Hand-over after the visit to the dealers' meeting.

We sell transport and handling equipment through dealers to small machine shops and assembly halls. Their customers want one machine that fetches parts and also loads the bench: a driverless vehicle that follows magnetic floor tape, with a six-axis robot arm, an open parts bin and all the arm's controls on board. About 100 a year.

What it must do:
- Carry 300 kg, at worst all of it in the bin. The bin holds at least 40 litres.
- Arm: 5 kg payload including the tool, its centre within 80 mm of the tool flange, and 0.9 m reach to the wrist centre. With a 150 mm gripper pointing down it must reach 400 mm past the vehicle's side over a 900 mm high bench.
- Tools fit ISO 9409-1-31.5-4-M5. Dealers add their own grippers, so air and signals must be available near the wrist.
- Drive at 0.5 m/s loaded, over 2° ramps.
- At most 1500 x 750 mm on the floor, for the customers' doorways, and 400 kg empty, for dealers' tail lifts.
- 24 V on board. Run 8 hours, driving a quarter of the time and working the arm an eighth. For harder shifts one person changes the battery.
- Dry halls, IP20, with some dust and chips in the air.
- People share the aisles and there are no fences: ISO 3691-4 for the vehicle, ISO 10218 for the arm.

A dealer's fitter must reach the electrics without taking the arm off.

Cost to make: under €40,000. Tooling for our own parts: under €40,000 in all.

We have machining, sheet metal, welding, coating and assembly in house. Outside suppliers offer castings, forgings, extrusions, mouldings, printed plastics, rubber, gears and circuit boards.

# The design

**1. What the floor and the bench ask**
I allow 350 kg empty, so 650 kg or 6.4 kN loaded. A 2° ramp pulls back with 6.4 kN × sin 2° = 0.22 kN. The hard cases are a full bin, and the arm stretched sideways from an empty vehicle.

**2. Arm in the middle, bin ahead, cabinet behind**
An arm on the nose would reach forward well, but benches stand beside the route. At mid-length it serves both sides and the bin. The shoulder is 285 + 399 = 684 mm up. Over the bench the wrist is at 900 + 150 + 82 = 1132 mm, 448 mm above the shoulder. At 400 mm past the side it is 728 mm out, √(728² + 448²) = 855 mm from the shoulder. The arm's 901 mm leave the elbow bent upward, clear of the bench's edge. The arm's drives go in a cabinet on the deck, because battery, inverter and wheel drives fill the body.

**3. Drive wheels that stay on the ramp**
Two wheels at mid-length turn the vehicle on the spot; wheels at one end would swing the other end wide. On a rigid frame with castors at ±500 mm, the ramp's foot would leave the drive wheels 500 × tan 2° / 2 = 8.7 mm in the air. So each wheel shares a rocker with a front castor. The pivot is 300 mm ahead of the axle and 200 mm behind the castor, which gives the wheel 40 % of the pivot's load. The rocker swings 1.7° each way; the ramp needs 1.3°.

The bin's middle is only 75 mm ahead of the pivots, so its load hardly lifts the tail. A full bin moves the mass centre 300 × 375 / 650 = 173 mm ahead of the middle; I allow 200 mm. The pivots then carry 700/800 of 6.4 kN, 2.8 kN each. Arm work adds 400 N m / 465 mm = 0.9 kN, making 3.7 kN.

**4. Frame**
40 × 40 × 3 tube rails stand on posts over a 10 mm floor plate. The plate is the weakest link: 3.7 kN between posts 245 mm apart gives 205 N m, or 82 MPa over a 150 mm strip. The lug screws' countersinks leave 114 mm of that, 108 MPa; S235 yields at 235 MPa, but fatigue there has to be worked out. The arm bolts through the 10 mm deck into a 20 mm pad on four tube posts.

**5. Six axes**
All have AC servo motors with brakes, and strain wave reducers. Needs are static, with the arm level and links budgeted at 13, 8, 6 and 2 kg.

| Axis | Motor | Needs, N m | Rated / peak |
|---|---|---|---|
| J1 | 750 W, belt, 100:1 | 80, capped | 137 / 333 |
| J2 | 750 W, direct, 120:1 | 135 links + 52 load = 187 | 178 / 459 |
| J3 | 400 W, belt, 100:1 | 70 | 87 / 204 |
| J4 | 100 W, belt, 75:1 | 8.5, wrist bent | 16 / 44 |
| J5 | 100 W, belt, 71:1 | 8.5 | 15 / 34 |
| J6 | 50 W, direct, 50:1 | 49 N × 80 mm = 3.9 | 5.4 / 16 |

J2 is 5 % over its rating when stretched level. Long holds there go to the brake, which spares the motor but not the reducer. J2, J3 and J5 run in forks, with the reducer at one cheek and a ball bearing in the other; J4's shaft has its own bearing. The upper arm's column, about 110 × 95 mm with 8 mm walls, sees some 6 MPa at J2's peak.

**6. Keeping it upright**
With the castors swung inward, one side lifts at about 3.43 kN × (0.3 × 275 + 0.7 × 162 mm) = 670 N m. J2 could exceed that dynamically. Ballast would use up the mass limit, so the controller caps the arm at 400 N m of tipping moment, or 80 N m about J1. The price is speed: top speeds are for the arm drawn in. A fault in that controller could still tip the vehicle, so safety-rated speed limits in the arm's drives must back the cap; their values have to be worked out, and may slow the arm further.

**7. Cables through the joints**
At 24 V a 750 W motor draws over 31 A, too much copper for hollow joints. A 3 kW inverter feeds the arm's drives at 230 V, so cores of 0.75 mm² or less suffice. Belts put the J1 and J4 motors beside their axes and leave the centres free. The harness rises through J1's 30 mm sleeve, passes the J2 journal and takes a loose turn round J3. Six lines, the air hose among them, coil behind J4 and pass its 15.5 mm sleeve. Air and signals end on top of the forearm.

**8. Castings without dies**
At 100 a year the tooling limit rules out die-casting and moulding dies for the arm. Its six housings are sand-cast A356 with 1.1° draft, machined where other parts fit. Its covers are printed PA12. Rubber gaskets under the side covers keep chips off belts and cables.

**9. Eight hours**
The battery holds 1536 Wh. Less a tenth, that allows 173 W. Standing loads take 74 W, the cabinet 13 W on average, driving 95/4 = 24 W and the arm 500/8 = 62 W: 173 W. The 17 kg battery slides out through a side door.

**10. People around it**
Four safety scanners look out through the 55 mm gap under the deck. Arm work needs a field of 0.98 reach + 0.20 tool + 1.10 reaching over + 1.6 m/s × 0.30 s = 2.76 m, so 2.8 m, to which the scanners' measuring tolerance must be added. Ultrasonic sensors and foam bumpers with switches cover the ends, also for a person lying below that plane; cover for the flanks in a turn is still to be settled. A safety relay never frees wheels and arm together.

**Making**
- Frame, deck, hatches, rockers: S235, sawn or laser-cut, drilled; frame and rockers welded; coated. Deck and hatch posts turned.
- Skirts, shells, panels, bin: 2 mm DC01, laser-cut, some rolled or folded. Cabinet skins: 1.5 mm, its door 2 mm, with 5 mm S235 end plates.
- Castings: cored, machined, painted. The second J2 cheek is milled from 6061 so that the upper arm can enter sideways.
- Pivot pins, spindles, drive caps, bearing spacers, J1 carrier, trunnions, J4 shaft: turned C45. Pivot lugs: S235 plate. Tool flange: turned 303 stainless. Wheel hubs, nose ring, root plug: turned 6061.
- Motor, rear and connector plates: laser-cut 6061, bores and threads machined where needed. J4's bracket: folded DC01.
- Electrical plates: galvanised sheet. Tape brackets: folded 5052.
- Gaskets: laser-cut NBR. Cable sleeves: turned acetal. Trim: ABS sheet. Bumpers: moulded foam.
- Two FR4 boards: lamps and sounder; encoder supply.
- Bought: motors, reducers, gearboxes, belts, bearings, tyres, castors, battery, inverter, drives, sensors, controls, connectors.

**Assembly and service**
1. Weld and coat the frame; fit buffers, rockers, castors.
2. Fit skirts and electrics, then hood, panels, bumpers and deck.
3. Build the arm upward from its base, closing each joint after its belt and cables; pin and bolt it to the deck.
4. Fit the cabinet, plug in the arm, fit side scanners, hatches, bin and battery.
5. Set and test the stops, moment limits and the arm's speed limits on every vehicle.

Inverter, fuses and relay come out upward under the bin. Side panels unscrew with the deck in place.

**Check against the brief**
- 300 kg: not met yet; to be proof-loaded once the front castors are changed. A front castor can see 3.7 × 300/462 = 2.4 kN against its 2.45 kN rating; there is no real margin. The front castors must give way to a stronger type, its rating worked out for floor joints and a load on one side of the bin; a taller one would also change its seat on the rocker.
- Bin: met, 47 litres.
- 5 kg: not shown; J2 needs 187 N m against 178 N m. Its reducer's life must be calculated from the mean torque, and a larger one fitted if that falls short. J2's heating when held level is to be tested.
- 0.9 m reach: met, 901 mm. Bench: met at 400 mm, with 46 mm of the arm's length in hand.
- Tool flange and signals: met. Air: open; the line is there, but no compressor. The buyer must say whether dealers add one, and the battery has no energy left for it.
- 0.5 m/s: met, 0.67 m/s; two wheels at 47 N m pull 0.94 kN, against 0.22 kN on the ramp and at most 95 W / 0.5 m/s = 0.19 kN of drag.
- 2° ramp: rocker travel met. The tape sensor, 22 mm up, dips to about 17 mm at the foot, where the front castor trails 134 mm behind it; reading there is to be tested.
- Floor size: met, 1360 × 656 mm over bumpers and controls.
- Mass: not shown; 350 kg is an allowance, and the parts' masses have yet to be added up.
- 24 V: met; the inverter makes the arm's 230 V.
- 8 hours: not shown; the budget has nothing to spare, even for the battery's ageing, so it needs a larger battery or smaller loads.
- Battery change: met, 17 kg behind a door with four screws.
- Access to electrics: met for inverter, fuses, relay, wheel drive and contactor. The lamp board, tag reader, sounder and battery dock lie beside the openings; reaching them with the arm on is to be tested.
- IP20: to be tested.
- ISO 3691-4, ISO 10218: not met yet; to be tested once the tipping cap is backed up and the flanks are covered in a turn.
- Cost and tooling: not costed; both must be before release. Sand castings, printed covers and folded sheet serve both.

**Open points**
The model that follows doesn't have these yet, and all hold up its release:
- front castors with margin
- the backed-up tipping cap
- cover for the flanks in a turn
- energy to spare for the battery's ageing

design.py (build123d, millimetres) builds the pieces and their assembly, and ends with product, the parts list, where each made piece names the folder of its shop programs. Its other words: bodies: what moves as one, the first standing still; joins: how the copies of a body hold; joints: a tree, each at 0 in the pose drawn; stops: copies that meet at the end of a range; couples: gears, screws, belts and cables; rolls: how it runs on the floor; cables: drawn only; order: each copy with the way it comes from, and how far; show: about six seconds of the product at work; along: threaded on before the wire is fixed; carries: the load of its use; yearly: how many are made in a year; spec: the ratings, loads, sizes and flows of such a product; drives: what moves each axis; tools: tool points with their payload. Part 1 of 6:

FILE: design.py
"""Mobile manipulator: a tape-guided AGV with a six-axis arm (5 kg, 0.9 m), a parts bin and the arm's control cabinet."""

import math
from collections import namedtuple
from functools import cache

from build123d import *


# ---------------------------------------------------------------- main sizes
DECK_Z = 285
SHOULDER_Z = 399
UPPER_ARM = 448
ELBOW_RISE = 42
FOREARM = 451
FLANGE_OUT = 82
DRAFT = math.tan(math.radians(1.1))
PITCH = {3: 0.5, 4: 0.7, 5: 0.8, 6: 1.0, 8: 1.25, 10: 1.5, 12: 1.75}
CLEARANCE = {3: 3.4, 4: 4.5, 5: 5.5, 6: 6.6, 8: 9, 10: 11, 12: 13.5}
LEAD_IN = 0.5
EDGE_BREAK = 0.3  # the cut edges of sheet and plate that a hand meets are dressed so far before coating
SLOT_REACH = 1.5  # each way, for the second of two dowels
PLAY, TIGHT = 0.03, 0.02  # off a pilot's diameter; off the bore of a press fit
FLOAT = 0.5  # end play of a support bearing's inner ring; the reducer alone locates each link
SUBTRACT, INTERSECT = Mode.SUBTRACT, Mode.INTERSECT
AXES = {"X": Vector(1, 0, 0), "Y": Vector(0, 1, 0), "Z": Vector(0, 0, 1)}
CENTRE = [(0, 0)]


# ---------------------------------------------------------------- patterns and outlines
def ring(d, count, start=0, at=(0, 0)):
    """Points on a bolt circle."""
    turns = [math.radians(start + 360 * k / count) for k in range(count)]
    return [(at[0] + d / 2 * math.cos(a), at[1] + d / 2 * math.sin(a)) for a in turns]


def grid(us, vs):
    return [(u, v) for u in us for v in vs]


def pair(size, middle=0):
    return (middle - size, middle + size)


def tangents(circles, closed=True):
    """The straights (start, end, heading) between circles (u, v, r); r is positive where the outline turns left."""
    runs = []
    for (u0, v0, r0), (u1, v1, r1) in zip(circles, [*circles[1:], *circles[:closed]]):
        heading = math.atan2(v1 - v0, u1 - u0) - math.asin((r1 - r0) / math.hypot(u1 - u0, v1 - v0))
        right = Vector(math.sin(heading), -math.cos(heading))
        runs.append((Vector(u0, v0) + right * r0, Vector(u1, v1) + right * r1, heading))
    return runs


def chain(circles, inset=0, closed=True):
    """Lines and arcs round the circles, moved to the left by inset."""
    runs, edges = tangents([(u, v, r - inset) for u, v, r in circles], closed), []
    for k, (start, end, heading) in enumerate(runs):
        edges.append(Edge.make_line(start, end))
        onward = runs[(k + 1) % len(runs)][0]
        if (closed or k < len(runs) - 1) and (onward - end).length > 1e-6:
            edges.append(Edge.make_tangent_arc(end, (math.cos(heading), math.sin(heading)), onward))
    return edges


def outline(circles, inset=0):
    return Face(Wire(chain(circles, inset)))


def corners(points, closed=True):
    """The circles that round a polyline's corners (u, v) or (u, v, radius)."""
    circles = []
    for k, (u, v, *radius) in enumerate(points):
        if not any(radius) or not closed and k in (0, len(points) - 1):
            circles.append((u, v, 0))
            continue
        here = Vector(u, v)
        back, on = ((Vector(*points[i % len(points)][:2]) - here).normalized() for i in (k - 1, k + 1))
        middle = here + (back + on).normalized() * (radius[0] / math.sin(math.radians(back.get_angle(on)) / 2))
        circles.append((middle.X, middle.Y, math.copysign(radius[0], on.cross(back).Z)))
    return circles


def polygon(points):
    return outline(corners(points))


def oblong(u0, u1, v0, v1, radius=0):
    return polygon([(u0, v0, radius), (u1, v0, radius), (u1, v1, radius), (u0, v1, radius)])


def window(at, size, radius=1):
    return oblong(*pair(size[0] / 2, at[0]), *pair(size[1] / 2, at[1]), radius)


def discs(points, d):
    return Sketch([Face(Wire.make_circle(d / 2, Plane((u, v, 0)))) for u, v in points])


def slots(ends, d):
    return Sketch([outline([(*a, d / 2), (*b, d / 2)]) for a, b in ends])


def bends(points, t):
    """The path of a sheet folded at these points with an inside radius of one thickness; the metal lies on its left."""
    turns = corners([(*p, t) for p in points], closed=False)
    return corners([(*p, 2 * t if turn[2] > 0 else t) for p, turn in zip(points, turns)], closed=False)


def folded(path, t):
    """The section of a sheet along that path."""
    one, other = chain(path, 0, False), chain(path, t, False)
    return Face(Wire([*one, Edge.make_line(one[-1] @ 1, other[-1] @ 1), *other, Edge.make_line(other[0] @ 0, one[0] @ 0)]))


# ---------------------------------------------------------------- features, used inside BuildPart
def across(axis, level):
    """The sketch plane square to an axis: (y, z) for X, (x, z) for Y, (x, y) for Z."""
    return {"X": Plane.YZ.offset(level), "Y": Plane.XZ.offset(-level), "Z": Plane.XY.offset(level)}[axis]


def prism(sketch, axis, start, end, mode=Mode.ADD):
    extrude(across(axis, min(start, end)) * sketch, abs(end - start), dir=AXES[axis], mode=mode)


def tapered(circles, axis, steps, mode=Mode.ADD):
    """A body through the outline at each (level, inset)."""
    loft([across(axis, level) * outline(circles, inset) for level, inset in steps], ruled=True, mode=mode)


def turned(profile, axis="Z", mode=Mode.ADD):
    """A revolve of the points (radius, level)."""
    plane = {"X": Plane(Vector(), (0, 1, 0), (0, 0, -1)), "Y": Plane.XY, "Z": Plane.XZ}[axis]
    revolve(plane * polygon(profile), Axis(Vector(), AXES[axis]), mode=mode)


def flowing(rows, step):
    """Rows at even steps of their first size, on curves through the given ones that never overshoot."""
    rates = [[(q - p) / (b[0] - a[0]) for p, q in zip(a, b)] for a, b in zip(rows, rows[1:])]
    slopes = [rates[0], *([2 * p * q / (p + q) if p * q > 0 else 0 for p, q in zip(a, b)] for a, b in zip(rates, rates[1:])), rates[-1]]
    count, result = round((rows[-1][0] - rows[0][0]) / step), []
    for i in range(count + 1):
        level = rows[0][0] + (rows[-1][0] - rows[0][0]) * i / count
        k = max(j for j in range(len(rows) - 1) if rows[j][0] <= level + 1e-9)
        h = rows[k + 1][0] - rows[k][0]
        t = (level - rows[k][0]) / h
        result.append([level, *((1 + 2 * t) * (1 - t) ** 2 * a + t * (1 - t) ** 2 * h * p + t * t * (3 - 2 * t) * b + t * t * (t - 1) * h * q
                                for a, b, p, q in zip(rows[k][1:], rows[k + 1][1:], slopes[k][1:], slopes[k + 1][1:]))])
    return result


# A machined feature: its kind, the way its face looks, that face's level, its points there, its size and its depth.
#   drill, ream, thread: through;  tap, dowel, mark: blind;  sink: countersunk for a screw of that size;
#   spot: a flat seat for a screw head;  bore: a round seat with a lead-in;  pocket, step: size is (u0, u1, v0, v1, corner radius);
#   slot: from its first point to its second
Cut = namedtuple("Cut", "kind way level points size depth")


def outward(way):
    return AXES[way[1]] * (1 if way[0] == "+" else -1)


def facing(way, level=0, at=(0, 0)):
    """The place on a face that looks that way, with z out of the face."""
    return Plane(across(way[1], level).from_local_coords(at), (0, 1, 0) if way[1] == "X" else (1, 0, 0), outward(way)).location


def seats(feature, lift=0):
    """The places of the screws or pins of a feature, lift above its face."""
    return [facing(feature.way, feature.level, at) * Pos(0, 0, lift) for at in feature.points]


def hole_profile(kind, size, depth):
    r = size / 2
    if kind == "tap":
        core, drilled = r - PITCH[size] / 2, depth + 3 * PITCH[size]
        return [(r, 0), (r, -depth), (core, -depth), (core, -drilled)]
    if kind == "sink":
        head, r = 1.12 * size + 0.1, CLEARANCE[size] / 2
        return [(head, 0), (r, r - head), (r, -depth)]
    if kind == "bore":
        return [(r + LEAD_IN, 0), (r, -LEAD_IN), (r, -depth)]
    return [(r, 0), (r, -depth)]


@cache
def hole_tool(kind, size, depth):
    profile = hole_profile(kind, size, depth)
    with BuildPart() as tool:
        turned([(0, 0), *profile, (0, profile[-1][1])])
    return tool.part


def cut(*features):
    """Takes the machined features out of the piece that is being built."""
    for f in features:
        if f.kind in ("pocket", "step"):
            prism(oblong(*f.size), f.way[1], f.level, f.level - f.depth * sum(outward(f.way)), SUBTRACT)
        elif f.kind == "slot":
            prism(slots([f.points], f.size), f.way[1], f.level, f.level - f.depth * sum(outward(f.way)), SUBTRACT)
        else:
            add([place * hole_tool(f.kind, f.size, f.depth) for place in seats(f)], mode=SUBTRACT)


def zero_mark(way, level, at, depth=2):
    """A drilled dimple; the two on the links of a joint stand in line at its zero."""
    return Cut("mark", way, level, [at], 3, depth)


def dowel_slot(way, level, pins, d, depth):
    """The first of two dowels places a piece. The second only clocks it, in a slot along the line between them, so that their distance may scatter."""
    first, second = map(Vector, pins)
    ends = [second + (second - first).normalized() * reach for reach in pair(SLOT_REACH)]
    return Cut("slot", way, level, [(end.X, end.Y) for end in ends], d, depth)


def break_edges(piece):
    """Along the faces of the piece that look up and down."""
    chamfer(piece.faces().filter_by(Axis.Z).edges(), EDGE_BREAK)


def break_folded_edges(piece, t):
    """Round the rim of both skins of a folded sheet; the skins are the faces that are wider than it is thick."""
    skins = piece.faces().filter_by(lambda face: 2 * face.area / sum(edge.length for edge in face.edges()) > t)
    chamfer([edge for edge in skins.edges() if sum(edge in face.edges() for face in skins) == 1], EDGE_BREAK)


def threads(*features):
    """The tapped holes of a bought unit, as product lists them."""
    return [{"male": False, "d": f.size, "pitch": PITCH[f.size], "from": place.position, "to": (place * Pos(0, 0, -f.depth)).position}
            for f in features for place in seats(f)]


# AC servo motors with brake and absolute encoder; z = 0 is the flange's face, the shaft points to +z
Motor = namedtuple("Motor", "side flange stator brake encoder pilot circle screw shaft reach key socket grams")
MOTOR_750 = Motor(80, 8, 62, 36, 27, 70, 90, 5, 19, 35, 6, 8, 3100)
MOTOR_400 = Motor(60, 6, 58, 33, 24, 50, 70, 4, 14, 30, 5, 2.5, 1700)
MOTOR_100 = Motor(40, 5, 48, 30, 20, 30, 46, 3, 8, 20, 3, 7, 680)
MOTOR_50 = Motor(40, 5, 35, 30, 20, 30, 46, 3, 8, 16, 3, 3, 550)

# Strain wave reducers with crossed-roller output bearing; z = 0 is the output face, the input side is -z.
# nose, front, flange, rear, shaft: (diameter, length); case: (bolt circle, count, screw, first angle); output: (bolt circle, count, screw, pin, pin's circle);
# plate: the output's thickness; motor: one that bolts on
Reducer = namedtuple("Reducer", "nose front flange rear case output plate cup hollow shaft motor ratio grams")
REDUCER_1 = Reducer((100, 4), (113, 11), (138, 10), (113, 23), (125, 12, 6, 0), (80, 8, 8, 6, 80), 16, 81, 36, (45, 31), None, 100, 3400)
REDUCER_2 = Reducer((100, 4), (113, 11), (138, 10), (113, 23), (125, 12, 6, 0), (80, 8, 8, 6, 80), 12, 78, 0, (30, 0), MOTOR_750, 120, 3200)
REDUCER_3 = Reducer((66, 6), (86, 22), (107, 8), (80, 12), (96, 8, 5, 0), (50, 8, 6, 5, 50), 18, 63, 0, (14, 16), None, 100, 1500)
REDUCER_4 = Reducer((50, 4), (60, 7), (79, 7), (63, 18), (71, 6, 4, 30), (40, 6, 4, 4, 40), 10, 43, 20, (25, 29), None, 50, 710)
# The wrist takes the flat type of size 17, 26.5 long, which bears 70 % of a standard unit's torque: 16 and 37 N m at 100:1, 11 and 23 N m at 50:1.
# That of J5 is 4 longer, for the two ball bearings of its pulley's shaft.
REDUCER_5 = Reducer((40, 7), (54, 12), (72, 5), (52, 6.5), (63, 6, 3, 0), (23, 6, 4, 3, 32), 12, 42, 0, (8, 9), None, 100, 520)
REDUCER_6 = Reducer((24, 4), (51, 1), (63, 17), (52, 4.5), (58, 8, 3, 22.5), (13, 6, 3, 2.5, 16.8), 10, 42, 0, (13, 0), MOTOR_50, 50, 460)


def flange_levels(unit):
    """How far behind the output face a reducer's flange begins and ends, and its whole length."""
    front = unit.nose[1] + unit.front[1]
    return front, front + unit.flange[1], front + unit.flange[1] + unit.rear[1]


def case_points(unit, at=(0, 0)):
    return ring(*unit.case[:2], unit.case[3], at)


def output_points(unit, at=(0, 0)):
    return ring(*unit.output[:2], unit.case[3], at)


def pin_points(unit, at=(0, 0)):
    """The output's clocking pin stands between two screws."""
    return ring(unit.output[4], 1, unit.case[3] + 180 / unit.output[1], at)


def motor_points(motor, at=(0, 0)):
    return ring(motor.circle, 4, 45, at)


# Toothed belts: pitch, teeth of the driven and the motor pulley, belt length, belt width, pulley width, the pulleys' set screw
Belt = namedtuple("Belt", "pitch driven driving length width face screw")
BELT_1 = Belt(5, 40, 40, 350, 15, 20, (4, 6))
BELT_3 = Belt(5, 22, 22, 475, 12, 15, (4, 6))
BELT_4 = Belt(3, 36, 24, 192, 9, 12, (3, 3))
BELT_5 = Belt(3, 20, 28, 294, 6, 8.5, (3, 3))


def belt_centres(belt):
    free = belt.length - belt.pitch * (belt.driven + belt.driving) / 2
    step = belt.pitch * (belt.driven - belt.driving) / (2 * math.pi)
    return (free + math.sqrt(free ** 2 - 8 * step ** 2)) / 4


# J1 to J3 end on steel pins in polyurethane sleeves (diameter, length), half a degree past their ranges
STOP_PIN, STOP_SLEEVE = 16, (24, 20)
STOP_PIN_D, STOP_SLEEVE_BORE = STOP_PIN + 2 * TIGHT, 15.5  # the hardened pins are pressed into reamed holes, and the sleeves are stretched onto them

# ---------------------------------------------------------------- arm: base (origin: the middle of the foot)
FOOT, FOOT_T, FOOT_ROOT = 210, 22, 33  # the foot's top rises from its sides toward the drum and the box
DRUM_R, DRUM_FOOT_R, BASE_H, BASE_WALL = 116, 103.5, 217, 8
BOX_X, BOX_HALF, BOX_H, BOX_BEVEL = 162, 72, 214, 14
INDEX_X = 8  # the calibration marks
J1_FACE = 221  # the reducer's output face
CARRIER_D, CARRIER_T = 200, 12
CARRIER_Z = J1_FACE - flange_levels(REDUCER_1)[1] - CARRIER_T
LEDGE_Z, LEDGE_R = CARRIER_Z - 13, 86
FOOT_BOLTS, FOOT_SEAT = grid(pair(90), pair(90)), 19
FOOT_PINS = [(-60, -95), (60, 95)]
CARRIER_SCREWS = ring(186, 8, 22.5)
HATCH_SCREWS = grid(pair(59), (40, 112, 184))
J1_STOP, J1_STOP_Z, STOP_BOSS_T = (130, 0), BOX_H - 6, 25
BASE = {
    "foot bolt holes": Cut("drill", "-Z", 0, FOOT_BOLTS, CLEARANCE[12], FOOT_T),
    "foot pin hole": Cut("dowel", "-Z", 0, FOOT_PINS[:1], 8, 13),
    "foot pin slot": dowel_slot("-Z", 0, FOOT_PINS, 8, 11),
    "foot bolt seats": Cut("spot", "+Z", FOOT_ROOT, FOOT_BOLTS, 22, FOOT_ROOT - FOOT_SEAT),
    "carrier seat": Cut("bore", "+Z", BASE_H, CENTRE, CARRIER_D, BASE_H - CARRIER_Z),
    "carrier screws": Cut("thread", "+Z", CARRIER_Z, CARRIER_SCREWS, 6, CARRIER_Z - LEDGE_Z),
    "stop seat": Cut("spot", "+Z", BOX_H, [J1_STOP], STOP_SLEEVE[0] + 1, BOX_H - J1_STOP_Z),
    "stop pin": Cut("ream", "+Z", J1_STOP_Z, [J1_STOP], STOP_PIN, STOP_BOSS_T),
    "rear plate screws": Cut("thread", "+X", BOX_X, HATCH_SCREWS, 4, BASE_WALL),
}


@cache
def base_skin():
    half = FOOT / 2
    lean = half * DRAFT
    with BuildPart() as skin:
        prism(polygon([(half, 0), (half - lean, half, 14), (lean - half, half, 14), (-half, 0), (lean - half, -half, 14), (half - lean, -half, 14)]), "Z", 0, FOOT_ROOT)
        slope = [(half, 0), (half, FOOT_T - lean), (BOX_HALF, FOOT_ROOT - BOX_HALF * DRAFT)]
        prism(polygon([*slope, (0, FOOT_ROOT), *[(-y, z) for y, z in slope[::-1]]]), "X", -half, half, INTERSECT)
        turned([(0, 0), (DRUM_FOOT_R, 0), (DRUM_R, BASE_H), (0, BASE_H)])
        # the box for the motor and the encoder board
        side = [(BOX_HALF - BOX_BEVEL, 0), (BOX_HALF, BOX_BEVEL, 6), (BOX_HALF, BOX_H - BOX_BEVEL, 8), (BOX_HALF - BOX_BEVEL, BOX_H - 1.2, 8)]
        prism(polygon([*side, (0, BOX_H), *[(-y, *rest) for y, *rest in side[::-1]]]), "X", 60, BOX_X)
        # the stepped pad of the rating plate, and the zero mark
        tapered(corners([(99, 133, 4), (158, 133, 4), (158, 197, 4), (99, 197, 4)]), "Y", [(2 - BOX_HALF, 0), (-76, 1.5)])
        tapered(corners([(119, 131, 4), (161, 131, 6), (161, 191, 6), (107, 191, 6), (107, 141, 4)]), "Y", [(2 - BOX_HALF, 0), (-79, 0.5), (-81, 2.5)])
        tapered([(INDEX_X, 205, 4), (INDEX_X, 212, 4)], "Y", [(-112, 0), (-118, 1.5)])
    return skin.part


@cache
def base_room():
    """The cored inside."""
    inside = lambda z: DRUM_FOOT_R - BASE_WALL + (DRUM_R - DRUM_FOOT_R) * z / BASE_H
    half, back = BOX_HALF - BASE_WALL, BOX_X - BASE_WALL
    with BuildPart() as room:
        prism(polygon([(50, 18), (back, 18, 5), (back, BOX_H - 8, 5), (50, BOX_H - 8)]), "Y", -half, half)
        prism(discs(CENTRE, CARRIER_D + 16), "Z", LEDGE_Z, BASE_H, SUBTRACT)
        prism(outline([(100, 0, 18), (*J1_STOP, 17)]), "Z", J1_STOP_Z - STOP_BOSS_T, BASE_H, SUBTRACT)
        prism(polygon([(-half, 12), (half, 12), (half, 196, 5), (half - 10, 208), (10 - half, 208), (-half, 196, 5)]), "X", 40, BOX_X, INTERSECT)
        turned([(0, 0), (inside(0), 0), (inside(LEDGE_Z), LEDGE_Z, 4), (LEDGE_R, LEDGE_Z), (LEDGE_R, BASE_H), (0, BASE_H)])
        prism(oblong(60, 123, -47, 47, 6), "Z", 0, 20)
        prism(oblong(-52, 52, 30, 194, 10), "X", back - 1, BOX_X)
    return room.part


@cache
def make_base():
    with BuildPart() as base:
        add(base_skin())
        add(base_room(), mode=SUBTRACT)
        cut(*BASE.values())
    return base.part


REAR_PLATE_T = 5
ENCODER_BOARD, ENCODER_BOARD_Z = (84, 70), 150
ENCODER_BOARD_HOLES = grid(pair(37), pair(30))
ENCODER_PORTS, DRIVE_PORTS = (grid(range(-21, 22, 7), [v]) for v in (0, -20))  # six encoders and the user's signals; their drives and the arm computer
CELL_PORT, CELL_CASE, CELL_CASE_AT, CELL_LEAD = (29.5, 0), (34, 62, 30), (34, ENCODER_BOARD_Z), (45, ENCODER_BOARD_Z)  # the cell is changed under the case's lid
CELL_EARS = pair(38)
# The sockets for power and signals look out through the rear plate, so that the closed arm is plugged in from outside
SOCKET_FACE, SOCKET_Z, SOCKET_YS = (28, 48), 67, (35, 1)
SOCKET_EARS = pair(SOCKET_FACE[1] / 2 + 6)
AIR_INLET, ARM_EARTH = (-42, 104), (-20, 108)
AIR_HOLE = 8.2
REAR_PLATE = {
    "board pillars": Cut("thread", "+Z", REAR_PLATE_T, [(y, z + ENCODER_BOARD_Z) for y, z in ENCODER_BOARD_HOLES], 3, REAR_PLATE_T),
    "connectors": Cut("thread", "+Z", REAR_PLATE_T, grid(SOCKET_YS, [SOCKET_Z + ear for ear in SOCKET_EARS]), 4, REAR_PLATE_T),
    "cell case": Cut("thread", "+Z", REAR_PLATE_T, [(CELL_CASE_AT[0], CELL_CASE_AT[1] + ear) for ear in CELL_EARS], 4, REAR_PLATE_T),
    "earth screw": Cut("thread", "+Z", REAR_PLATE_T, [ARM_EARTH], 5, REAR_PLATE_T),
}


@cache
def make_rear_plate():
    with BuildPart() as plate:
        prism(oblong(-66, 66, 20, 204, 12), "Z", 0, REAR_PLATE_T)
        prism(discs(HATCH_SCREWS, CLEARANCE[4]), "Z", 0, REAR_PLATE_T, SUBTRACT)
        prism(discs([AIR_INLET], AIR_HOLE), "Z", 0, REAR_PLATE_T, SUBTRACT)
        prism(discs([CELL_LEAD], 9), "Z", 0, REAR_PLATE_T, SUBTRACT)
        for y in SOCKET_YS:
            prism(window((y, SOCKET_Z), [size + 0.4 for size in SOCKET_FACE], 3), "Z", 0, REAR_PLATE_T, SUBTRACT)
        cut(*REAR_PLATE.values())
    return plate.part


# axis 1: the carrier holds the reducer; the motor hangs under it on four pillars and a sliding plate, which two jack screws draw tight
J1_MOTOR = (belt_centres(BELT_1), 0)
J1_PLATE_T, J1_SPACER, J1_SHOULDER = 8, 45, 74
J1_PLATE_Z = CARRIER_Z - J1_SPACER - J1_PLATE_T
J1_POSTS = [(22, -60), (22, 60), (54, -48), (54, 48)]
BELT_TRAVEL = 2
CARRIER = {
    "reducer screws": Cut("thread", "+Z", CARRIER_T, case_points(REDUCER_1), 6, CARRIER_T),
    "motor plate screws": Cut("thread", "+Z", CARRIER_T, J1_POSTS, 6, CARRIER_T),
    "fixing holes": Cut("drill", "+Z", CARRIER_T, CARRIER_SCREWS, CLEARANCE[6], CARRIER_T),
}
CARRIER_PROFILE = [(REDUCER_1.rear[0] / 2, 0), (CARRIER_D / 2 - 1, 0), (CARRIER_D / 2 - 0.1, 1), (CARRIER_D / 2 - 0.1, CARRIER_T - 0.5),
                   (CARRIER_D / 2 - 0.5, CARRIER_T), (REDUCER_1.rear[0] / 2 + LEAD_IN, CARRIER_T), (REDUCER_1.rear[0] / 2, CARRIER_T - LEAD_IN)]


@cache
def make_carrier():
    with BuildPart() as carrier:
        turned(CARRIER_PROFILE)
        cut(*CARRIER.values())
    return carrier.part


def motor_seat(motor, t, at):
    return {"motor pilot": Cut("bore", "+Z", t, [at], motor.pilot, t), "motor screws": Cut("thread", "+Z", t, motor_points(motor, at), motor.screw, t)}


J1_PLATE = motor_seat(MOTOR_750, J1_PLATE_T, J1_MOTOR)
J1_JACKS = Cut("thread", "+X", J1_SHOULDER, [(y, J1_PLATE_T / 2) for _, y in J1_POSTS[2:]], 4, J1_SHOULDER - J1_POSTS[2][0] - BELT_TRAVEL - 2)


@cache
def make_j1_motor_plate():
    side = [(117, 43, 6), (J1_SHOULDER, 43, 1.5), (J1_SHOULDER, 58, 4), (10, 72, 8), (10, 40, 6), (26, 22, 10)]
    with BuildPart() as plate:
        prism(polygon([*side, *[(x, -y, r) for x, y, r in side[::-1]]]), "Z", 0, J1_PLATE_T)
        prism(slots([((x - BELT_TRAVEL, y), (x + BELT_TRAVEL, y)) for x, y in J1_POSTS], CLEARANCE[6] + 0.4), "Z", 0, J1_PLATE_T, SUBTRACT)
        cut(*J1_PLATE.values(), J1_JACKS)
    return plate.part


# the sleeve keeps the harness off the fast hollow shaft; its collar lies between reducer and turret
SLEEVE_PROFILE = [(15, -84), (15.8, -85), (17, -85), (17, 0), (22, 0), (22, 1.9), (17, 1.9), (17, 13), (15.8, 13), (15, 12)]


@cache
def make_cable_sleeve():
    with BuildPart() as sleeve:
        turned(SLEEVE_PROFILE)
    return sleeve.part


# ---------------------------------------------------------------- arm: turret (origin: on axis 1, in the plane of the foot)
TURRET_Z, TURRET_TOP, TURRET_EDGE = 219, 260, 238
CHEEK_R, CHEEK_IN, CHEEK_OUT, CHEEK_BEVEL = 80, 60, 92, 5
LAP_Y, LAP_TOP, SHELF_Z = 76, 298, 258.5  # where the support cheek laps the turret
J2 = (0, SHOULDER_Z)
J2_FACE = 82  # the reducer's output face
CHEEK = [(104, 238, 6), (86, 282, -24), (*J2, CHEEK_R), (-86, 282, -24), (-104, 238, 6)]
TURRET_COVER_SCREWS = [(0, 467), *grid(pair(59), [433]), *grid(pair(62), [357]), *grid(pair(53), [288])]
LAP_SCREWS, LAP_PINS = grid(pair(33), (271, 288)), grid(pair(49), [270])
TURRET_LID_SCREWS = grid(pair(40), pair(48))
J2_STOPS, J2_STOP_PIN = [(42, 306), (-40, 318.5)], (STOP_PIN_D, 70)  # the upper arm's column meets them
LUG_X, LUG_HALF, LUG_TOP = -132, 9.5, 244
TURRET = {
    "axis 1 pilot": Cut("bore", "-Z", TURRET_Z, CENTRE, REDUCER_1.nose[0], J1_FACE - TURRET_Z),
    "sleeve collar": Cut("bore", "-Z", J1_FACE, CENTRE, 45, 2),
    "sleeve bore": Cut("bore", "-Z", J1_FACE + 2, CENTRE, 34.4, 10),
    "axis 1 screws": Cut("drill", "-Z", J1_FACE, output_points(REDUCER_1), CLEARANCE[8], 12),
    "axis 1 pin": Cut("ream", "-Z", J1_FACE, pin_points(REDUCER_1), 6, 12),
    "axis 1 screw seats": Cut("sink", "+Z", J1_FACE + 12, output_points(REDUCER_1), 8, 12),
    "lid screws": Cut("thread", "+Z", TURRET_TOP, TURRET_LID_SCREWS, 4, 9),
    "cover shelf": Cut("step", "-Y", -DRUM_R - 4, CENTRE, (-130, 130, SHELF_Z, 500, 0), DRUM_R + 4 - CHEEK_OUT),
    "axis 2 screws": Cut("drill", "-Y", -CHEEK_OUT, output_points(REDUCER_2, J2), CLEARANCE[8], CHEEK_OUT - J2_FACE),
    "axis 2 pin": Cut("ream", "-Y", -CHEEK_OUT, pin_points(REDUCER_2, J2), 6, CHEEK_OUT - J2_FACE),
    "cover screws": Cut("tap", "-Y", -CHEEK_OUT, TURRET_COVER_SCREWS, 4, 8),
    "stop pins": Cut("ream", "-Y", -CHEEK_OUT, J2_STOPS, STOP_PIN, CHEEK_OUT - CHEEK_IN),
    "zero mark": Cut("spot", "-Y", -DRUM_R, [(INDEX_X, TURRET_Z + 4)], 5, 1.2),
    "calibration threads": Cut("tap", "-Y", -DRUM_R - 2, grid(pair(16, INDEX_X), [TURRET_EDGE + 2]), 6, 6),
    "calibration seat": Cut("spot", "-Y", -DRUM_R - 2, [(INDEX_X, TURRET_EDGE + 2)], 12, 1),
    "lap": Cut("step", "+Y", DRUM_R + 4, CENTRE, (-130, 130, SHELF_Z, LAP_TOP + 20, 0), DRUM_R + 4 - LAP_Y),
    "lap screws": Cut("thread", "+Y", LAP_Y, LAP_SCREWS, 8, LAP_Y - CHEEK_IN),
    "lap pins": Cut("dowel", "+Y", LAP_Y, LAP_PINS, 6, 12),
    "axis 2 pilot": Cut("bore", "+Y", 2.5 - J2_FACE, [J2], REDUCER_2.nose[0], 2.5),
}


def roof(top, reach=130):
    """What lies above a face that is drafted both ways from x = 0."""
    return polygon([(-reach, top - reach * DRAFT), (0, top), (reach, top - reach * DRAFT), (reach, top + 300), (-reach, top + 300)])


def gap(half, reach=130):
    """The plan of a fork's gap, drafted both ways from its middle."""
    wide = half + reach * DRAFT
    return polygon([(0, half), (-reach, wide), (-reach, -wide), (0, -half), (reach, -wide), (reach, wide)])


def turret_slope(drop=0):
    """The turret's top seen from the side: level under the lid, falling to front and rear."""
    side = [(DRUM_R + 4, TURRET_Z - 1), (DRUM_R + 4, TURRET_EDGE - 1.5 - drop), (60, TURRET_TOP - 60 * DRAFT - drop)]
    return polygon([*side, (0, TURRET_TOP - drop), *[(-x, z) for x, z in side[::-1]]])


@cache
def turret_skin():
    with BuildPart() as drum:
        turned([(0, TURRET_Z), (DRUM_R, TURRET_Z), (DRUM_R, TURRET_TOP + 1), (0, TURRET_TOP + 1)])
        prism(turret_slope(), "Y", -DRUM_R, DRUM_R, INTERSECT)
    with BuildPart() as lug:
        root, wide = -72, LUG_HALF + 60 * DRAFT
        prism(polygon([(root, wide), (LUG_X, LUG_HALF, 2), (LUG_X, -LUG_HALF, 2), (root, -wide)]), "Z", TURRET_Z, TURRET_TOP)
        prism(polygon([(LUG_X, TURRET_Z), (root, TURRET_Z), (root, LUG_TOP + 9), (-96, LUG_TOP + 8), (LUG_X, LUG_TOP)]), "Y", -wide, wide, INTERSECT)
    with BuildPart() as skin:
        tapered(CHEEK, "Y", [(-CHEEK_OUT, CHEEK_BEVEL), (CHEEK_BEVEL - CHEEK_OUT, 0), (CHEEK_OUT - CHEEK_BEVEL, 0), (CHEEK_OUT, CHEEK_BEVEL)])
        # the cheeks' faces toward the pull lean by the draft
        prism(gap(CHEEK_IN), "Z", TURRET_Z, 500, SUBTRACT)
        turned([(0, TURRET_Z), (DRUM_R - 0.3, TURRET_Z), (DRUM_R - 0.3, 285), (135, 330), (135, 500), (0, 500)], mode=INTERSECT)
        prism(roof(LAP_TOP), "Y", 0, LAP_Y, SUBTRACT)
        prism(roof(TURRET_TOP - 0.2), "Y", LAP_Y, DRUM_R, SUBTRACT)
        add(drum.part)
        # the lug that meets the stop, with its rib, and the calibration pad
        add(lug.part)
        tapered([(INDEX_X - 17, TURRET_EDGE + 2, 10), (INDEX_X + 17, TURRET_EDGE + 2, 10)], "Y", [(8 - DRUM_R, 0), (-DRUM_R - 2, 1)])
    return skin.part


@cache
def turret_room():
    """The cored hollows: a ring under the top, the cup over the reducer, the cable way, and the cheek's recess."""
    with BuildPart() as room:
        turned([(60, TURRET_Z), (104, TURRET_Z), (104, TURRET_TOP), (60, TURRET_TOP)])
        prism(turret_slope(8), "Y", -DRUM_R, DRUM_R, INTERSECT)
        turned([(0, J1_FACE + 12), (52, J1_FACE + 12, 3), (52, TURRET_TOP), (0, TURRET_TOP)])
        prism(oblong(-22, 22, 240, LAP_TOP - 10, 6), "Y", 30, LAP_Y + 8)
        add(Pos(0, 0, SHOULDER_Z) * cheek_recess())
        prism(polygon([(-38, 270, 8), (38, 270, 8), (22, 316, 8), (-18, 316, 8)]), "Y", -CHEEK_OUT, -CHEEK_IN - 10)
    return room.part


@cache
def cheek_recess():
    with BuildPart() as recess:
        turned([(0, 2.5 - J2_FACE), (61, 2.5 - J2_FACE), (71.5, 6.5 - J2_FACE, 3), (71.5, 1 - CHEEK_IN), (0, 1 - CHEEK_IN)], "Y")
    return recess.part


@cache
def make_turret():
    with BuildPart() as turret:
        add(turret_skin())
        add(turret_room(), mode=SUBTRACT)
        cut(*TURRET.values())
    return turret.part


# the support cheek carries the second bearing of axis 2 and leads the harness up
J2_BEARING = (110, 140, 16)  # 61822-2RS
J2_BEARING_Y = 61
J2_SEAT_Y = J2_BEARING_Y + FLOAT + J2_BEARING[2]
SUPPORT_Z = SHELF_Z + 1
SUPPORT_OUTLINE = [(57, SUPPORT_Z + 4, 4), (*J2, CHEEK_R), (-57, SUPPORT_Z + 4, 4)]
SUPPORT_CHEEK = {
    "bearing seat": Cut("bore", "-Y", CHEEK_IN, [J2], J2_BEARING[1] - TIGHT, J2_SEAT_Y - CHEEK_IN),
    "inner ring relief": Cut("bore", "-Y", J2_SEAT_Y, [J2], 131, 2),
    "motor way": Cut("bore", "-Y", J2_SEAT_Y + 2, [J2], 120, CHEEK_OUT - J2_SEAT_Y - 2),
    "lap": Cut("step", "-Y", CHEEK_IN, CENTRE, (-90, 90, SUPPORT_Z - 20, LAP_TOP + 1.5, 0), LAP_Y - CHEEK_IN),
    "lap screws": Cut("drill", "-Y", LAP_Y, LAP_SCREWS, CLEARANCE[8], CHEEK_OUT - LAP_Y),
    "lap pin hole": Cut("ream", "-Y", LAP_Y, LAP_PINS[:1], 6, CHEEK_OUT - LAP_Y),
    "lap pin slot": dowel_slot("-Y", LAP_Y, LAP_PINS, 6, 13),
    "lap screw seats": Cut("spot", "+Y", CHEEK_OUT, LAP_SCREWS, 14, 8),
    "cable notch": Cut("pocket", "+Y", CHEEK_OUT, CENTRE, (-22, 22, SUPPORT_Z - 12, LAP_TOP - 4, 8.5), CHEEK_OUT - LAP_Y),
    "cable groove": Cut("pocket", "+Y", CHEEK_OUT, CENTRE, (-22, 22, SUPPORT_Z + 10, SHOULDER_Z - 44, 8.5), 7),
    "cover screws": Cut("tap", "+Y", CHEEK_OUT, TURRET_COVER_SCREWS, 4, 8),
    "zero mark": zero_mark("+X", CHEEK_R, (CHEEK_IN + 4, SHOULDER_Z)),
}


@cache
def make_support_cheek():
    with BuildPart() as cheek:
        tapered(SUPPORT_OUTLINE, "Y", [(CHEEK_IN, EDGE_BREAK), (CHEEK_IN + EDGE_BREAK, 0), (CHEEK_OUT - 3, 0), (CHEEK_OUT, 3)])
        cut(*SUPPORT_CHEEK.values())
    return cheek.part


GASKET_T, GASKET_GAP = 1, 0.8
COVER_WALL = 3
TURRET_COVER = [(30, 230, 24), (*J2, CHEEK_R - CHEEK_BEVEL), (-30, 230, 24)]
TURRET_COVER_Z, TURRET_COVER_OUT, TURRET_COVER_R = 261, 119, 128
TURRET_COVER_FOOT = corners([(-57, TURRET_COVER_Z, 16), (57, TURRET_COVER_Z, 16), (117, 500, 16), (-117, 500, 16)])  # it rounds the lower corners


def screw_seats(points, way, rim, seat, size, height=25):
    """Counterbored screw holes in a cover whose rim lies at that level."""
    out = sum(outward(way))
    return (Cut("spot", way, rim + out * (seat + height), points, 2 * size + 0.2, height), Cut("drill", way, rim + out * seat, points, CLEARANCE[size], seat))


@cache
def make_turret_cover():
    rim, barrel = -CHEEK_OUT - GASKET_GAP, [(0, TURRET_COVER_R - TURRET_COVER_OUT)]
    with BuildPart() as room:
        tapered(TURRET_COVER, "Y", [(rim + 1, COVER_WALL + 1), (rim - 2, COVER_WALL + 1), (-TURRET_COVER_OUT - 1, 23)])
        prism(discs(barrel, 2 * (TURRET_COVER_R - COVER_WALL)), "Z", TURRET_Z, 500, INTERSECT)
        prism(outline(TURRET_COVER_FOOT, COVER_WALL), "Y", rim + 2, -TURRET_COVER_OUT, INTERSECT)
        prism(discs(TURRET_COVER_SCREWS, 11.5), "Y", rim + 2, -TURRET_COVER_OUT, SUBTRACT)
    with BuildPart() as cover:
        tapered(TURRET_COVER, "Y", [(rim, 0), (rim - 2.5, 0), (-TURRET_COVER_OUT - 1, 19)])
        prism(discs(barrel, 2 * TURRET_COVER_R), "Z", TURRET_Z, 500, INTERSECT)
        prism(outline(TURRET_COVER_FOOT), "Y", rim + 2, -TURRET_COVER_OUT - 1, INTERSECT)
        add(room.part, mode=SUBTRACT)
        cut(*screw_seats(TURRET_COVER_SCREWS, "-Y", rim, 2.4, 4))
    return cover.part


def gasket(circles, inset, window, screws, size, foot=4):
    """A flat gasket under a cover's rim."""
    with BuildPart() as seal:
        prism(outline(circles, inset), "Z", 0, GASKET_T)
        prism(oblong(*window), "Z", 0, GASKET_T, INTERSECT)
        with BuildPart(mode=SUBTRACT):
            prism(outline(circles, inset + 4.5), "Z", 0, GASKET_T)
            prism(oblong(window[0] + 4, window[1] - 4, window[2] + foot, window[3] - 4), "Z", 0, GASKET_T, INTERSECT)
            prism(discs(screws, CLEARANCE[size] + 6.5), "Z", 0, GASKET_T, SUBTRACT)
        prism(discs(screws, CLEARANCE[size]), "Z", 0, GASKET_T, SUBTRACT)
    return seal.part


@cache
def make_turret_gasket():
    return gasket([*TURRET_COVER_FOOT[:2], TURRET_COVER[1]], 0, (-100, 100, TURRET_Z, 500), TURRET_COVER_SCREWS, 4)


LID_HALF, LID_TOP, LID_R, LID_DISH, LID_SEAT = 59, 283, 110, 6, 3
LID_ENDS = (56.5, 120)  # half the length in the middle, and the ends' radius: they stop short of a feather edge


def lid_arch(inset):
    """Arched from front to rear, and dished between the cheeks."""
    dish = (LID_HALF ** 2 + LID_DISH ** 2) / (2 * LID_DISH)
    with BuildSketch(Plane.YZ) as section:
        add(oblong(inset - LID_HALF, LID_HALF - inset, LID_TOP - LID_R, LID_TOP + 1))
        add(discs([(0, LID_TOP - LID_DISH + dish)], 2 * (dish + inset)), mode=SUBTRACT)
    revolve(section.sketch.rotate(Axis((0, 0, LID_TOP - LID_R), (0, 1, 0)), -60), Axis((0, 0, LID_TOP - LID_R), (0, 1, 0)), 120)


@cache
def make_turret_lid():
    with BuildPart() as room:
        lid_arch(COVER_WALL)
        prism(oblong(-22, 22, TURRET_TOP - 5, LID_TOP - 8, 3), "Y", 45, LID_HALF)
        prism(discs(TURRET_LID_SCREWS, 12), "Z", TURRET_Z, LID_TOP, SUBTRACT)
    with BuildPart() as lid:
        lid_arch(0)
        prism(turret_slope(-0.03), "Y", -DRUM_R, DRUM_R, SUBTRACT)
        prism(oblong(-DRUM_R, DRUM_R, 0, TURRET_EDGE), "Y", -DRUM_R, DRUM_R, SUBTRACT)
        prism(discs(grid(pair(sum(LID_ENDS)), [0]), 2 * LID_ENDS[1]), "Z", TURRET_Z, LID_TOP, SUBTRACT)
        add(room.part, mode=SUBTRACT)
        cut(*screw_seats(TURRET_LID_SCREWS, "+Z", TURRET_TOP - 2, LID_SEAT + 2, 4))
    return lid.part


# ---------------------------------------------------------------- arm: upper arm (origin: on axis 2)
J3 = (0, UPPER_ARM)
BARREL_R, BARREL_HALF = 72, 57
FORK_Z, FORK_IN, FORK_OUT, FORK_FLOOR, CROTCH_Z = 245, 67.5, 100, 77, 268
UPPER_COVER_OUT = 118
FAR_FORK_Z, FAR_COVER_OUT = 293, 114
# height, front, rear, depth of the chamfers; then for the near and the far side: half width, and half width of the front and rear faces
COLUMN = [(24, -52, 66, 10, 54, 44, 54, 44), (48, -48, 71, 13, 55, 40, 55, 40), (62, -33, 72, 13, 55, 37, 55, 37), (78, -24, 73, 13, 55, 36, 55, 36),
          (98, -21, 73, 13, 55, 36, 55, 36), (190, -21, 74, 13, 55, 36, 55, 36), (204, -21, 74, 13, 56, 38, 55, 36), (214, -21, 75, 14, 62, 45, 55, 36),
          (222, -22, 75, 14, 74, 58, 55, 36), (230, -22, 76, 15, 92, 76, 56, 38), (238, -23, 76, 15, 108, 92, 59, 42), (248, -23, 76, 15, 118, 103, 66, 50),
          (262, -23, 76, 15, 118, 103, 79, 64), (278, -23, 76, 15, 118, 103, 97, 83), (FAR_FORK_Z, -24.3, 76.7, 15, 118, 103, 113, FORK_OUT + 1),
          (314, -25, 77, 15, 118, 103, 130, 118)]
COLUMN_ROOM = [(24, -30, 52, 9, 46, 34, 46, 34), (60, -22, 64, 10, 47, 32, 47, 32), (98, -13, 65, 10, 47, 32, 47, 32), (200, -13, 66, 10, 47, 32, 47, 32),
               (216, -13, 67, 9, 52, 40, 47, 34), (226, -13, 67, 7, 64, 55, 47, 37), (234, -13, 66, 6, 82, 75, 49, 41), (240, -13, 66, 6, 88, 81, 51, 44)]
FORK = [(51, 200, 25), (*J3, 77), (5, 385, 77), (-73, 283, -50), (2, 200, 25)]
UPPER_COVER_SCREWS = [(0, 518), (-67, 468), (67, 468), (-65, 387), (70, 385), (-26, 316), (69, 315), (-16, 257), (69, 257)]
FAR_COVER_SCREWS = UPPER_COVER_SCREWS[:-2]
J3_FACE = FORK_FLOOR - flange_levels(REDUCER_3)[0]
J3_MOTOR = (22, UPPER_ARM - math.sqrt(belt_centres(BELT_3) ** 2 - 22 ** 2))
J3_PLATE_SCREWS = [(-1, 323), (45, 323), (16, 341)]
J3_BEARING, J3_BEARING_Y = (85, 110, 13), 71  # 61817-2RS
SADDLE_SCREWS = grid([67], (-32, 0, 32))
J2_END, LINER_D, J2_SOCKET = J2_BEARING_Y + J2_BEARING[2], 102, 16  # the motor's socket stands out of the journal
UPPER = {
    "axis 2 pilot": Cut("bore", "-Y", -BARREL_HALF, CENTRE, REDUCER_2.rear[0], 24),
    "axis 2 screws": Cut("tap", "-Y", -BARREL_HALF, case_points(REDUCER_2), 6, 14),
    "near rim": Cut("step", "-Y", -125, CENTRE, (-110, 110, FORK_Z, 560, 0), 125 - FORK_OUT),
    "axis 3 flange seat": Cut("bore", "-Y", -FORK_FLOOR - 2.5, [J3], REDUCER_3.flange[0] + 2, 2.5),
    "axis 3 pilot": Cut("bore", "-Y", -FORK_FLOOR, [J3], REDUCER_3.front[0], FORK_FLOOR - FORK_IN),
    "axis 3 screws": Cut("thread", "-Y", -FORK_FLOOR, case_points(REDUCER_3, J3), 5, FORK_FLOOR - FORK_IN),
    "motor plate seat": Cut("pocket", "-Y", -FORK_FLOOR - 2.5, CENTRE, (-10.5, 54.5, 300, 366, 5.5), 2.5),
    "motor plate screws": Cut("thread", "-Y", -FORK_FLOOR, J3_PLATE_SCREWS, 5, FORK_FLOOR - FORK_IN),
    "near cover screws": Cut("tap", "-Y", -FORK_OUT, UPPER_COVER_SCREWS, 4, 9),
    "far rim": Cut("step", "+Y", 125, CENTRE, (-110, 110, FAR_FORK_Z, 560, 0), 125 - FORK_OUT),
    "axis 3 bearing seat": Cut("bore", "+Y", J3_BEARING_Y + J3_BEARING[2] + 1, [J3], J3_BEARING[1] - TIGHT, J3_BEARING[2] + 1),
    "axis 3 bearing shoulder": Cut("bore", "+Y", J3_BEARING_Y, [J3], 104, J3_BEARING_Y - FORK_IN),
    "far cover screws": Cut("tap", "+Y", FORK_OUT, FAR_COVER_SCREWS, 4, 9),
    "saddle screws": Cut("tap", "+Z", CROTCH_Z, SADDLE_SCREWS, 4, 9),
    "liner seat": Cut("bore", "+Y", J2_END, CENTRE, LINER_D, 27),
    "axis 2 zero mark": zero_mark("+X", BARREL_R, (BARREL_HALF - 10, 0)),
    "axis 3 zero mark": zero_mark("+X", FORK[1][2], (FORK_IN + 5, UPPER_ARM)),
}
# the barrel and its journal for the support bearing: (radius, y)
J2_JOURNAL_D = J2_BEARING[0] - PLAY
J2_JOURNAL = [(58.5, BARREL_HALF), (58.5, J2_BEARING_Y), (J2_JOURNAL_D / 2, J2_BEARING_Y), (J2_JOURNAL_D / 2, J2_END - LEAD_IN), (J2_JOURNAL_D / 2 - LEAD_IN, J2_END)]
# the liner leads the harness through the journal and round its end; z = 0 lies on that end
_liner = LINER_D / 2 + 2 * TIGHT
LINER = [(49.5, -24), (_liner - 0.5, -24), (_liner, -23), (_liner, 0), (54, 0), (54, 3), (51, 3), (49.5, 1.5)]


def column(rows, radius):
    """A loft through chamfered sections whose sides lean by the draft from x = 0."""
    sections, rows = [], flowing(rows, 7)
    for below, (z, front, rear, bevel, *widths), above in zip([rows[0], *rows], rows, [*rows[1:], rows[-1]]):
        leans = [DRAFT * math.hypot(1, 1.3 * (above[k] - below[k]) / (above[0] - below[0])) for k in (4, 6)]
        near, far = ([(rear, way * flat, radius), (rear - bevel, way * (half - (rear - bevel) * lean), radius), (0, way * half),
                      (front + bevel, way * (half + (front + bevel) * lean), radius), (front, way * flat, radius)]
                     for way, lean, half, flat in ((-1, leans[0], *widths[:2]), (1, leans[1], *widths[2:])))
        sections.append(across("Z", z) * polygon([*far, *near[::-1]]))
    loft(sections)


def crotch(inset, mode):
    """The gap between the fork's cheeks, drafted both ways from x = 0."""
    section = corners([(-FORK_IN, CROTCH_Z, 20), (FORK_IN, CROTCH_Z, 20), (FORK_IN, 600, 20), (-FORK_IN, 600, 20)])
    tapered(section, "X", [(-90, inset - 90 * DRAFT), (0, inset), (90, inset - 90 * DRAFT)], mode)


@cache
def upper_arm_skin():
    with BuildPart() as fork:
        prism(outline(FORK), "Y", -FORK_OUT, FORK_OUT)
        prism(oblong(-100, 100, FAR_FORK_Z, 560), "Y", -FORK_OUT, FORK_OUT, INTERSECT)
    with BuildPart() as skin:
        column(COLUMN, 4)
        prism(oblong(-100, 100, FAR_FORK_Z, 560), "Y", -140, 140, SUBTRACT)
        prism(oblong(-100, 100, FORK_Z, 560), "Y", -130, -FORK_OUT, SUBTRACT)
        turned([(0, -BARREL_HALF), (BARREL_R, -BARREL_HALF), (BARREL_R, BARREL_HALF - 6), (BARREL_R + 3, BARREL_HALF - 4), (BARREL_R + 3, BARREL_HALF),
                *J2_JOURNAL, (0, J2_END)], "Y")
        add(fork.part)
        crotch(0, SUBTRACT)
    return skin.part


@cache
def upper_arm_room():
    """The cored inside: barrel, column, the motor's bay and the pockets under both covers."""
    floor = FORK_FLOOR + 2.5
    with BuildPart() as room:
        prism(outline(FORK, 12), "Y", -FORK_OUT, FORK_OUT)
        prism(polygon([(-FORK_OUT, FORK_Z), (-floor, FORK_Z), (-floor, 555), (floor, 555), (floor, FAR_FORK_Z), (FORK_OUT, FAR_FORK_Z), (FORK_OUT, 560), (-FORK_OUT, 560)]), "X", -100, 100, INTERSECT)
        prism(discs([J3], 122), "Y", 0, J3_BEARING_Y + J3_BEARING[2] + 1, SUBTRACT)
        prism(polygon([(-87, 233), (44, 233), (94, 294), (94, 313), (-87, 313)]), "X", -10.5, 56)
        column(COLUMN_ROOM, 3)
        turned([(0, -BARREL_HALF), (54, -BARREL_HALF), (54, -34), (63, -30, 4), (63, 48, 6), (48.5, 52), (48.5, J2_END), (0, J2_END)], "Y")
    return room.part

@cache
def make_upper_arm():
    with BuildPart() as arm:
        add(upper_arm_skin())
        add(upper_arm_room(), mode=SUBTRACT)
        cut(*UPPER.values())
    return arm.part


@cache
def make_j2_liner():
    with BuildPart() as liner:
        turned(LINER)
    return liner.part


def fork_cover(way, low, out, screws):
    """A flat cover with a broad bevel on one cheek of the upper arm."""
    side = sum(outward(way))
    rim, face, bevel = side * (FORK_OUT + GASKET_GAP), side * out, out - FORK_OUT - 1.5
    with BuildPart() as room:
        tapered(FORK, "Y", [(rim - side, 5), (rim + side, 5), (face - side * COVER_WALL, bevel + 1.5)])
        prism(oblong(-100, 100, low + 2, 560), "Y", 0, face, INTERSECT)
        prism(discs(screws, 11.5), "Y", 0, face, SUBTRACT)
    with BuildPart() as cover:
        tapered(FORK, "Y", [(rim, 0.5), (rim + side * 1.5, 0.5), (face, bevel)])
        fillet(cover.faces().sort_by(Axis(Vector(), outward(way)))[-1].edges(), 4)
        prism(oblong(-100, 100, low + 0.6, 560), "Y", 0, face, INTERSECT)
        add(room.part, mode=SUBTRACT)
        cut(*screw_seats(screws, way, rim, 3.2, 4))
    return cover.part


@cache
def make_belt_cover():
    return fork_cover("-Y", FORK_Z, UPPER_COVER_OUT, UPPER_COVER_SCREWS)


@cache
def make_cable_cover():
    return fork_cover("+Y", FAR_FORK_Z, FAR_COVER_OUT, FAR_COVER_SCREWS)


@cache
def make_belt_gasket():
    return gasket(FORK, 0.5, (-100, 100, FORK_Z + 0.6, 560), UPPER_COVER_SCREWS, 4, 0)


@cache
def make_cable_gasket():
    return gasket(FORK, 0.5, (-100, 100, FAR_FORK_Z + 0.6, 560), FAR_COVER_SCREWS, 4)


SADDLE = [(-21, CROTCH_Z - 8), (74, CROTCH_Z - 8), (74, 285, 8), (50, 297.5, 20), (-6, 319, 12), (-13, 303, 10)]


@cache
def make_saddle_cover():
    half, side = FORK_IN - 1, corners([(x, z, r[0] if r else 4) for x, z, *r in SADDLE])
    with BuildPart() as room:
        prism(outline(side, 2.5), "Y", -FORK_IN, FORK_IN)
        prism(oblong(59, 80, -FORK_IN, FORK_IN), "Z", FORK_Z, 330, SUBTRACT)
    with BuildPart() as saddle:
        prism(outline(side), "Y", -half, half)
        crotch(0.03, INTERSECT)
        add(room.part, mode=SUBTRACT)
        cut(*screw_seats(SADDLE_SCREWS, "+Z", CROTCH_Z - 2, 6, 4, 40))
    return saddle.part


J3_PLATE_T = 8
J3_PLATE = motor_seat(MOTOR_400, J3_PLATE_T, J3_MOTOR)


@cache
def make_j3_motor_plate():
    with BuildPart() as plate:
        prism(oblong(*pair(30.5, J3_MOTOR[0]), J3_MOTOR[1] - 30, 350, 6), "Z", 0, J3_PLATE_T)
        prism(slots([((x, z - BELT_TRAVEL), (x, z + BELT_TRAVEL)) for x, z in J3_PLATE_SCREWS], CLEARANCE[5] + 0.5), "Z", 0, J3_PLATE_T, SUBTRACT)
        cut(*J3_PLATE.values())
    return plate.part


def trunnion_profile(bearing, pilot, bore, shoulder, collar):
    """A hollow journal: z = 0 lies on the link, the bearing begins at the shoulder's level, and the collar keeps it in its seat."""
    r, end, pilot = (bearing[0] - PLAY) / 2, shoulder + bearing[2] + FLOAT, (pilot - PLAY) / 2
    return [(bore / 2 + 1, -3), (pilot - 0.5, -3), (pilot, -2.5), (pilot, 0), (r - 1, 0), (r, 1), (r, end), (r + collar, end), (r + collar, end + 2),
            (r + collar - 0.5, end + 2.5), (bore / 2 + 1.5, end + 2.5), (bore / 2, end + 1), (bore / 2, -2)]


def trunnion_holes(profile, points, size):
    top = max(z for _, z in profile)
    return {"screw holes": Cut("drill", "+Z", top, points, CLEARANCE[size], top + 3), "screw seats": Cut("spot", "+Z", top, points, 2 * size, size + 0.5)}


# ---------------------------------------------------------------- arm: elbow housing (origin: on axis 3)
ELBOW_X, ELBOW_HALF, HUB_HALF, ELBOW_WALL = -292, 61, 65, 6
ELBOW = [(0, 0, 74), (-3, 51, 69), (-195, 59, 60), (-330, 73, 20), (-330, 10, 20), (-76, -61, -22)]
ELBOW_RIM_Z, ELBOW_COVER_X = 84, -200
J4 = (0, ELBOW_RISE)
J4_FACE = -250
J4_SEAT = J4_FACE + flange_levels(REDUCER_4)[1]
J4_BEARING, J4_BEARING_X = (70, 90, 10), -280  # 61814-2RS
J4_MOTOR = (-22, ELBOW_RISE + math.sqrt(belt_centres(BELT_4) ** 2 - 22 ** 2))
J4_BRACKET_X, J4_BRACKET_T, J4_LEDGE_Z = -181, 3, 58
J4_BRACKET_SCREWS = grid((-163, -147), [28])
ELBOW_COVER_SCREWS = [(x, y, seat) for x, seat in ((-192, 27), (-105, 17), (-8, 4)) for y in pair(55.5)]
ELBOW_LID = (-219, 0)
J3_STOP, J3_STOP_PIN, J3_STOP_DEPTH = (-111.5, 45), 50, 21  # it meets the far cheek of the upper arm at both ends
J3_TRUNNION_SCREWS, J3_TRUNNION_PILOT = ring(73, 6), 62
J3_TRUNNION = trunnion_profile(J3_BEARING, J3_TRUNNION_PILOT, 50, J3_BEARING_Y - HUB_HALF, 3)
J3_TRUNNION_HOLES = trunnion_holes(J3_TRUNNION, J3_TRUNNION_SCREWS, 4)
J3_RECESS_D, J3_RECESS_Y = REDUCER_3.front[0] + 3, J3_FACE + REDUCER_3.nose[1] - 1  # the reducer's output bearing reaches into the hub
ELBOW_HOUSING = {
    "axis 3 recess": Cut("bore", "-Y", -HUB_HALF, CENTRE, J3_RECESS_D, HUB_HALF - J3_RECESS_Y),
    "axis 3 pilot": Cut("bore", "-Y", -J3_RECESS_Y, CENTRE, REDUCER_3.nose[0], J3_RECESS_Y - J3_FACE),
    "axis 3 screws": Cut("drill", "-Y", -J3_FACE, output_points(REDUCER_3), CLEARANCE[6], 12),
    "axis 3 pin": Cut("ream", "-Y", -J3_FACE, pin_points(REDUCER_3), 5, 12),
    "trunnion pilot": Cut("bore", "+Y", HUB_HALF, CENTRE, J3_TRUNNION_PILOT, 14),
    "trunnion screws": Cut("thread", "+Y", HUB_HALF, J3_TRUNNION_SCREWS, 4, 14),
    "axis 3 screw seats": Cut("spot", "+Y", 12 - J3_FACE, output_points(REDUCER_3), 11, 2),
    "stop pin": Cut("dowel", "+Y", ELBOW_HALF, [J3_STOP], STOP_PIN, J3_STOP_DEPTH),
    "axis 3 zero mark": zero_mark("+X", ELBOW[0][2] - 1, (ELBOW_HALF - 9, 0), 2.5),
    "axis 4 zero mark": zero_mark("-Z", -16, (ELBOW_X + 7, 0), 3),
    "axis 4 bearing seat": Cut("bore", "-X", ELBOW_X, [J4], J4_BEARING[1] - TIGHT, J4_BEARING_X - ELBOW_X),
    "axis 4 flange seat": Cut("bore", "-X", J4_BEARING_X, [J4], 84, J4_SEAT - J4_BEARING_X),
    "axis 4 pilot": Cut("bore", "-X", J4_SEAT, [J4], REDUCER_4.rear[0], 12),
    "axis 4 screws": Cut("thread", "-X", J4_SEAT, case_points(REDUCER_4, J4), 4, 12),
    "rim": Cut("step", "+Z", 125, CENTRE, (ELBOW_COVER_X, 110, -90, 90, 0), 125 - ELBOW_RIM_Z),
    "bracket seat": Cut("pocket", "+Z", J4_LEDGE_Z + 2.5, CENTRE, (-186, -132, 4, 46, 5.5), 2.5),
    "bracket screws": Cut("thread", "+Z", J4_LEDGE_Z, J4_BRACKET_SCREWS, 4, 9),
    "cover screws": Cut("tap", "+Z", ELBOW_RIM_Z, [p[:2] for p in ELBOW_COVER_SCREWS], 4, 9),
    "lid seat": Cut("pocket", "+Z", 125, CENTRE, (*pair(15.5, ELBOW_LID[0]), -19.5, 19.5, 5.5), 125 - 114),
    "belt gauge port": Cut("drill", "+Z", 114, [(ELBOW_LID[0] + 5, 0)], 10, 10),
    "lid screws": Cut("tap", "+Z", 114, grid([ELBOW_LID[0] - 7], pair(12)), 3, 6),
}


def elbow_body(inset):
    half = ELBOW_HALF - inset
    with BuildPart() as body:
        tapered(ELBOW, "Y", [(-half, inset + 2), (0, inset), (half, inset + 2)])
        fillet([e for f in body.faces().filter_by(Axis.Y) for e in f.edges()], max(7 - inset, 3))
    return body.part


@cache
def elbow_outside():
    """Housing and cover as one body."""
    with BuildPart() as hub:
        turned([(0, -HUB_HALF), (70, -HUB_HALF), (76, -ELBOW_HALF - 1.5, 30), (100, 1 - ELBOW_HALF), (100, ELBOW_HALF - 1), (76, ELBOW_HALF + 1.5, 30), (70, HUB_HALF), (0, HUB_HALF)], "Y")
        tapered(ELBOW, "Y", [(-HUB_HALF, 3), (0, 0.8), (HUB_HALF, 3)], INTERSECT)
    with BuildPart() as outside:
        add(elbow_body(0))
        add(hub.part)
        prism(oblong(ELBOW_X, 100, -100, 130), "Y", -HUB_HALF, HUB_HALF, INTERSECT)
    return outside.part


@cache
def elbow_skin():
    with BuildPart() as skin:
        add(elbow_outside())
        prism(oblong(ELBOW_COVER_X, 110, ELBOW_RIM_Z, 130), "Y", -70, 70, SUBTRACT)
        prism(oblong(*pair(15, ELBOW_LID[0]), -19, 19, 5), "Z", 105, 114)
        turned([(0, -HUB_HALF), (J3_RECESS_D / 2 - 2.5, -HUB_HALF), (J3_RECESS_D / 2 - 4, -J3_RECESS_Y - 2.5, 3), (0, -J3_RECESS_Y - 2.5)], "Y", SUBTRACT)
    return skin.part
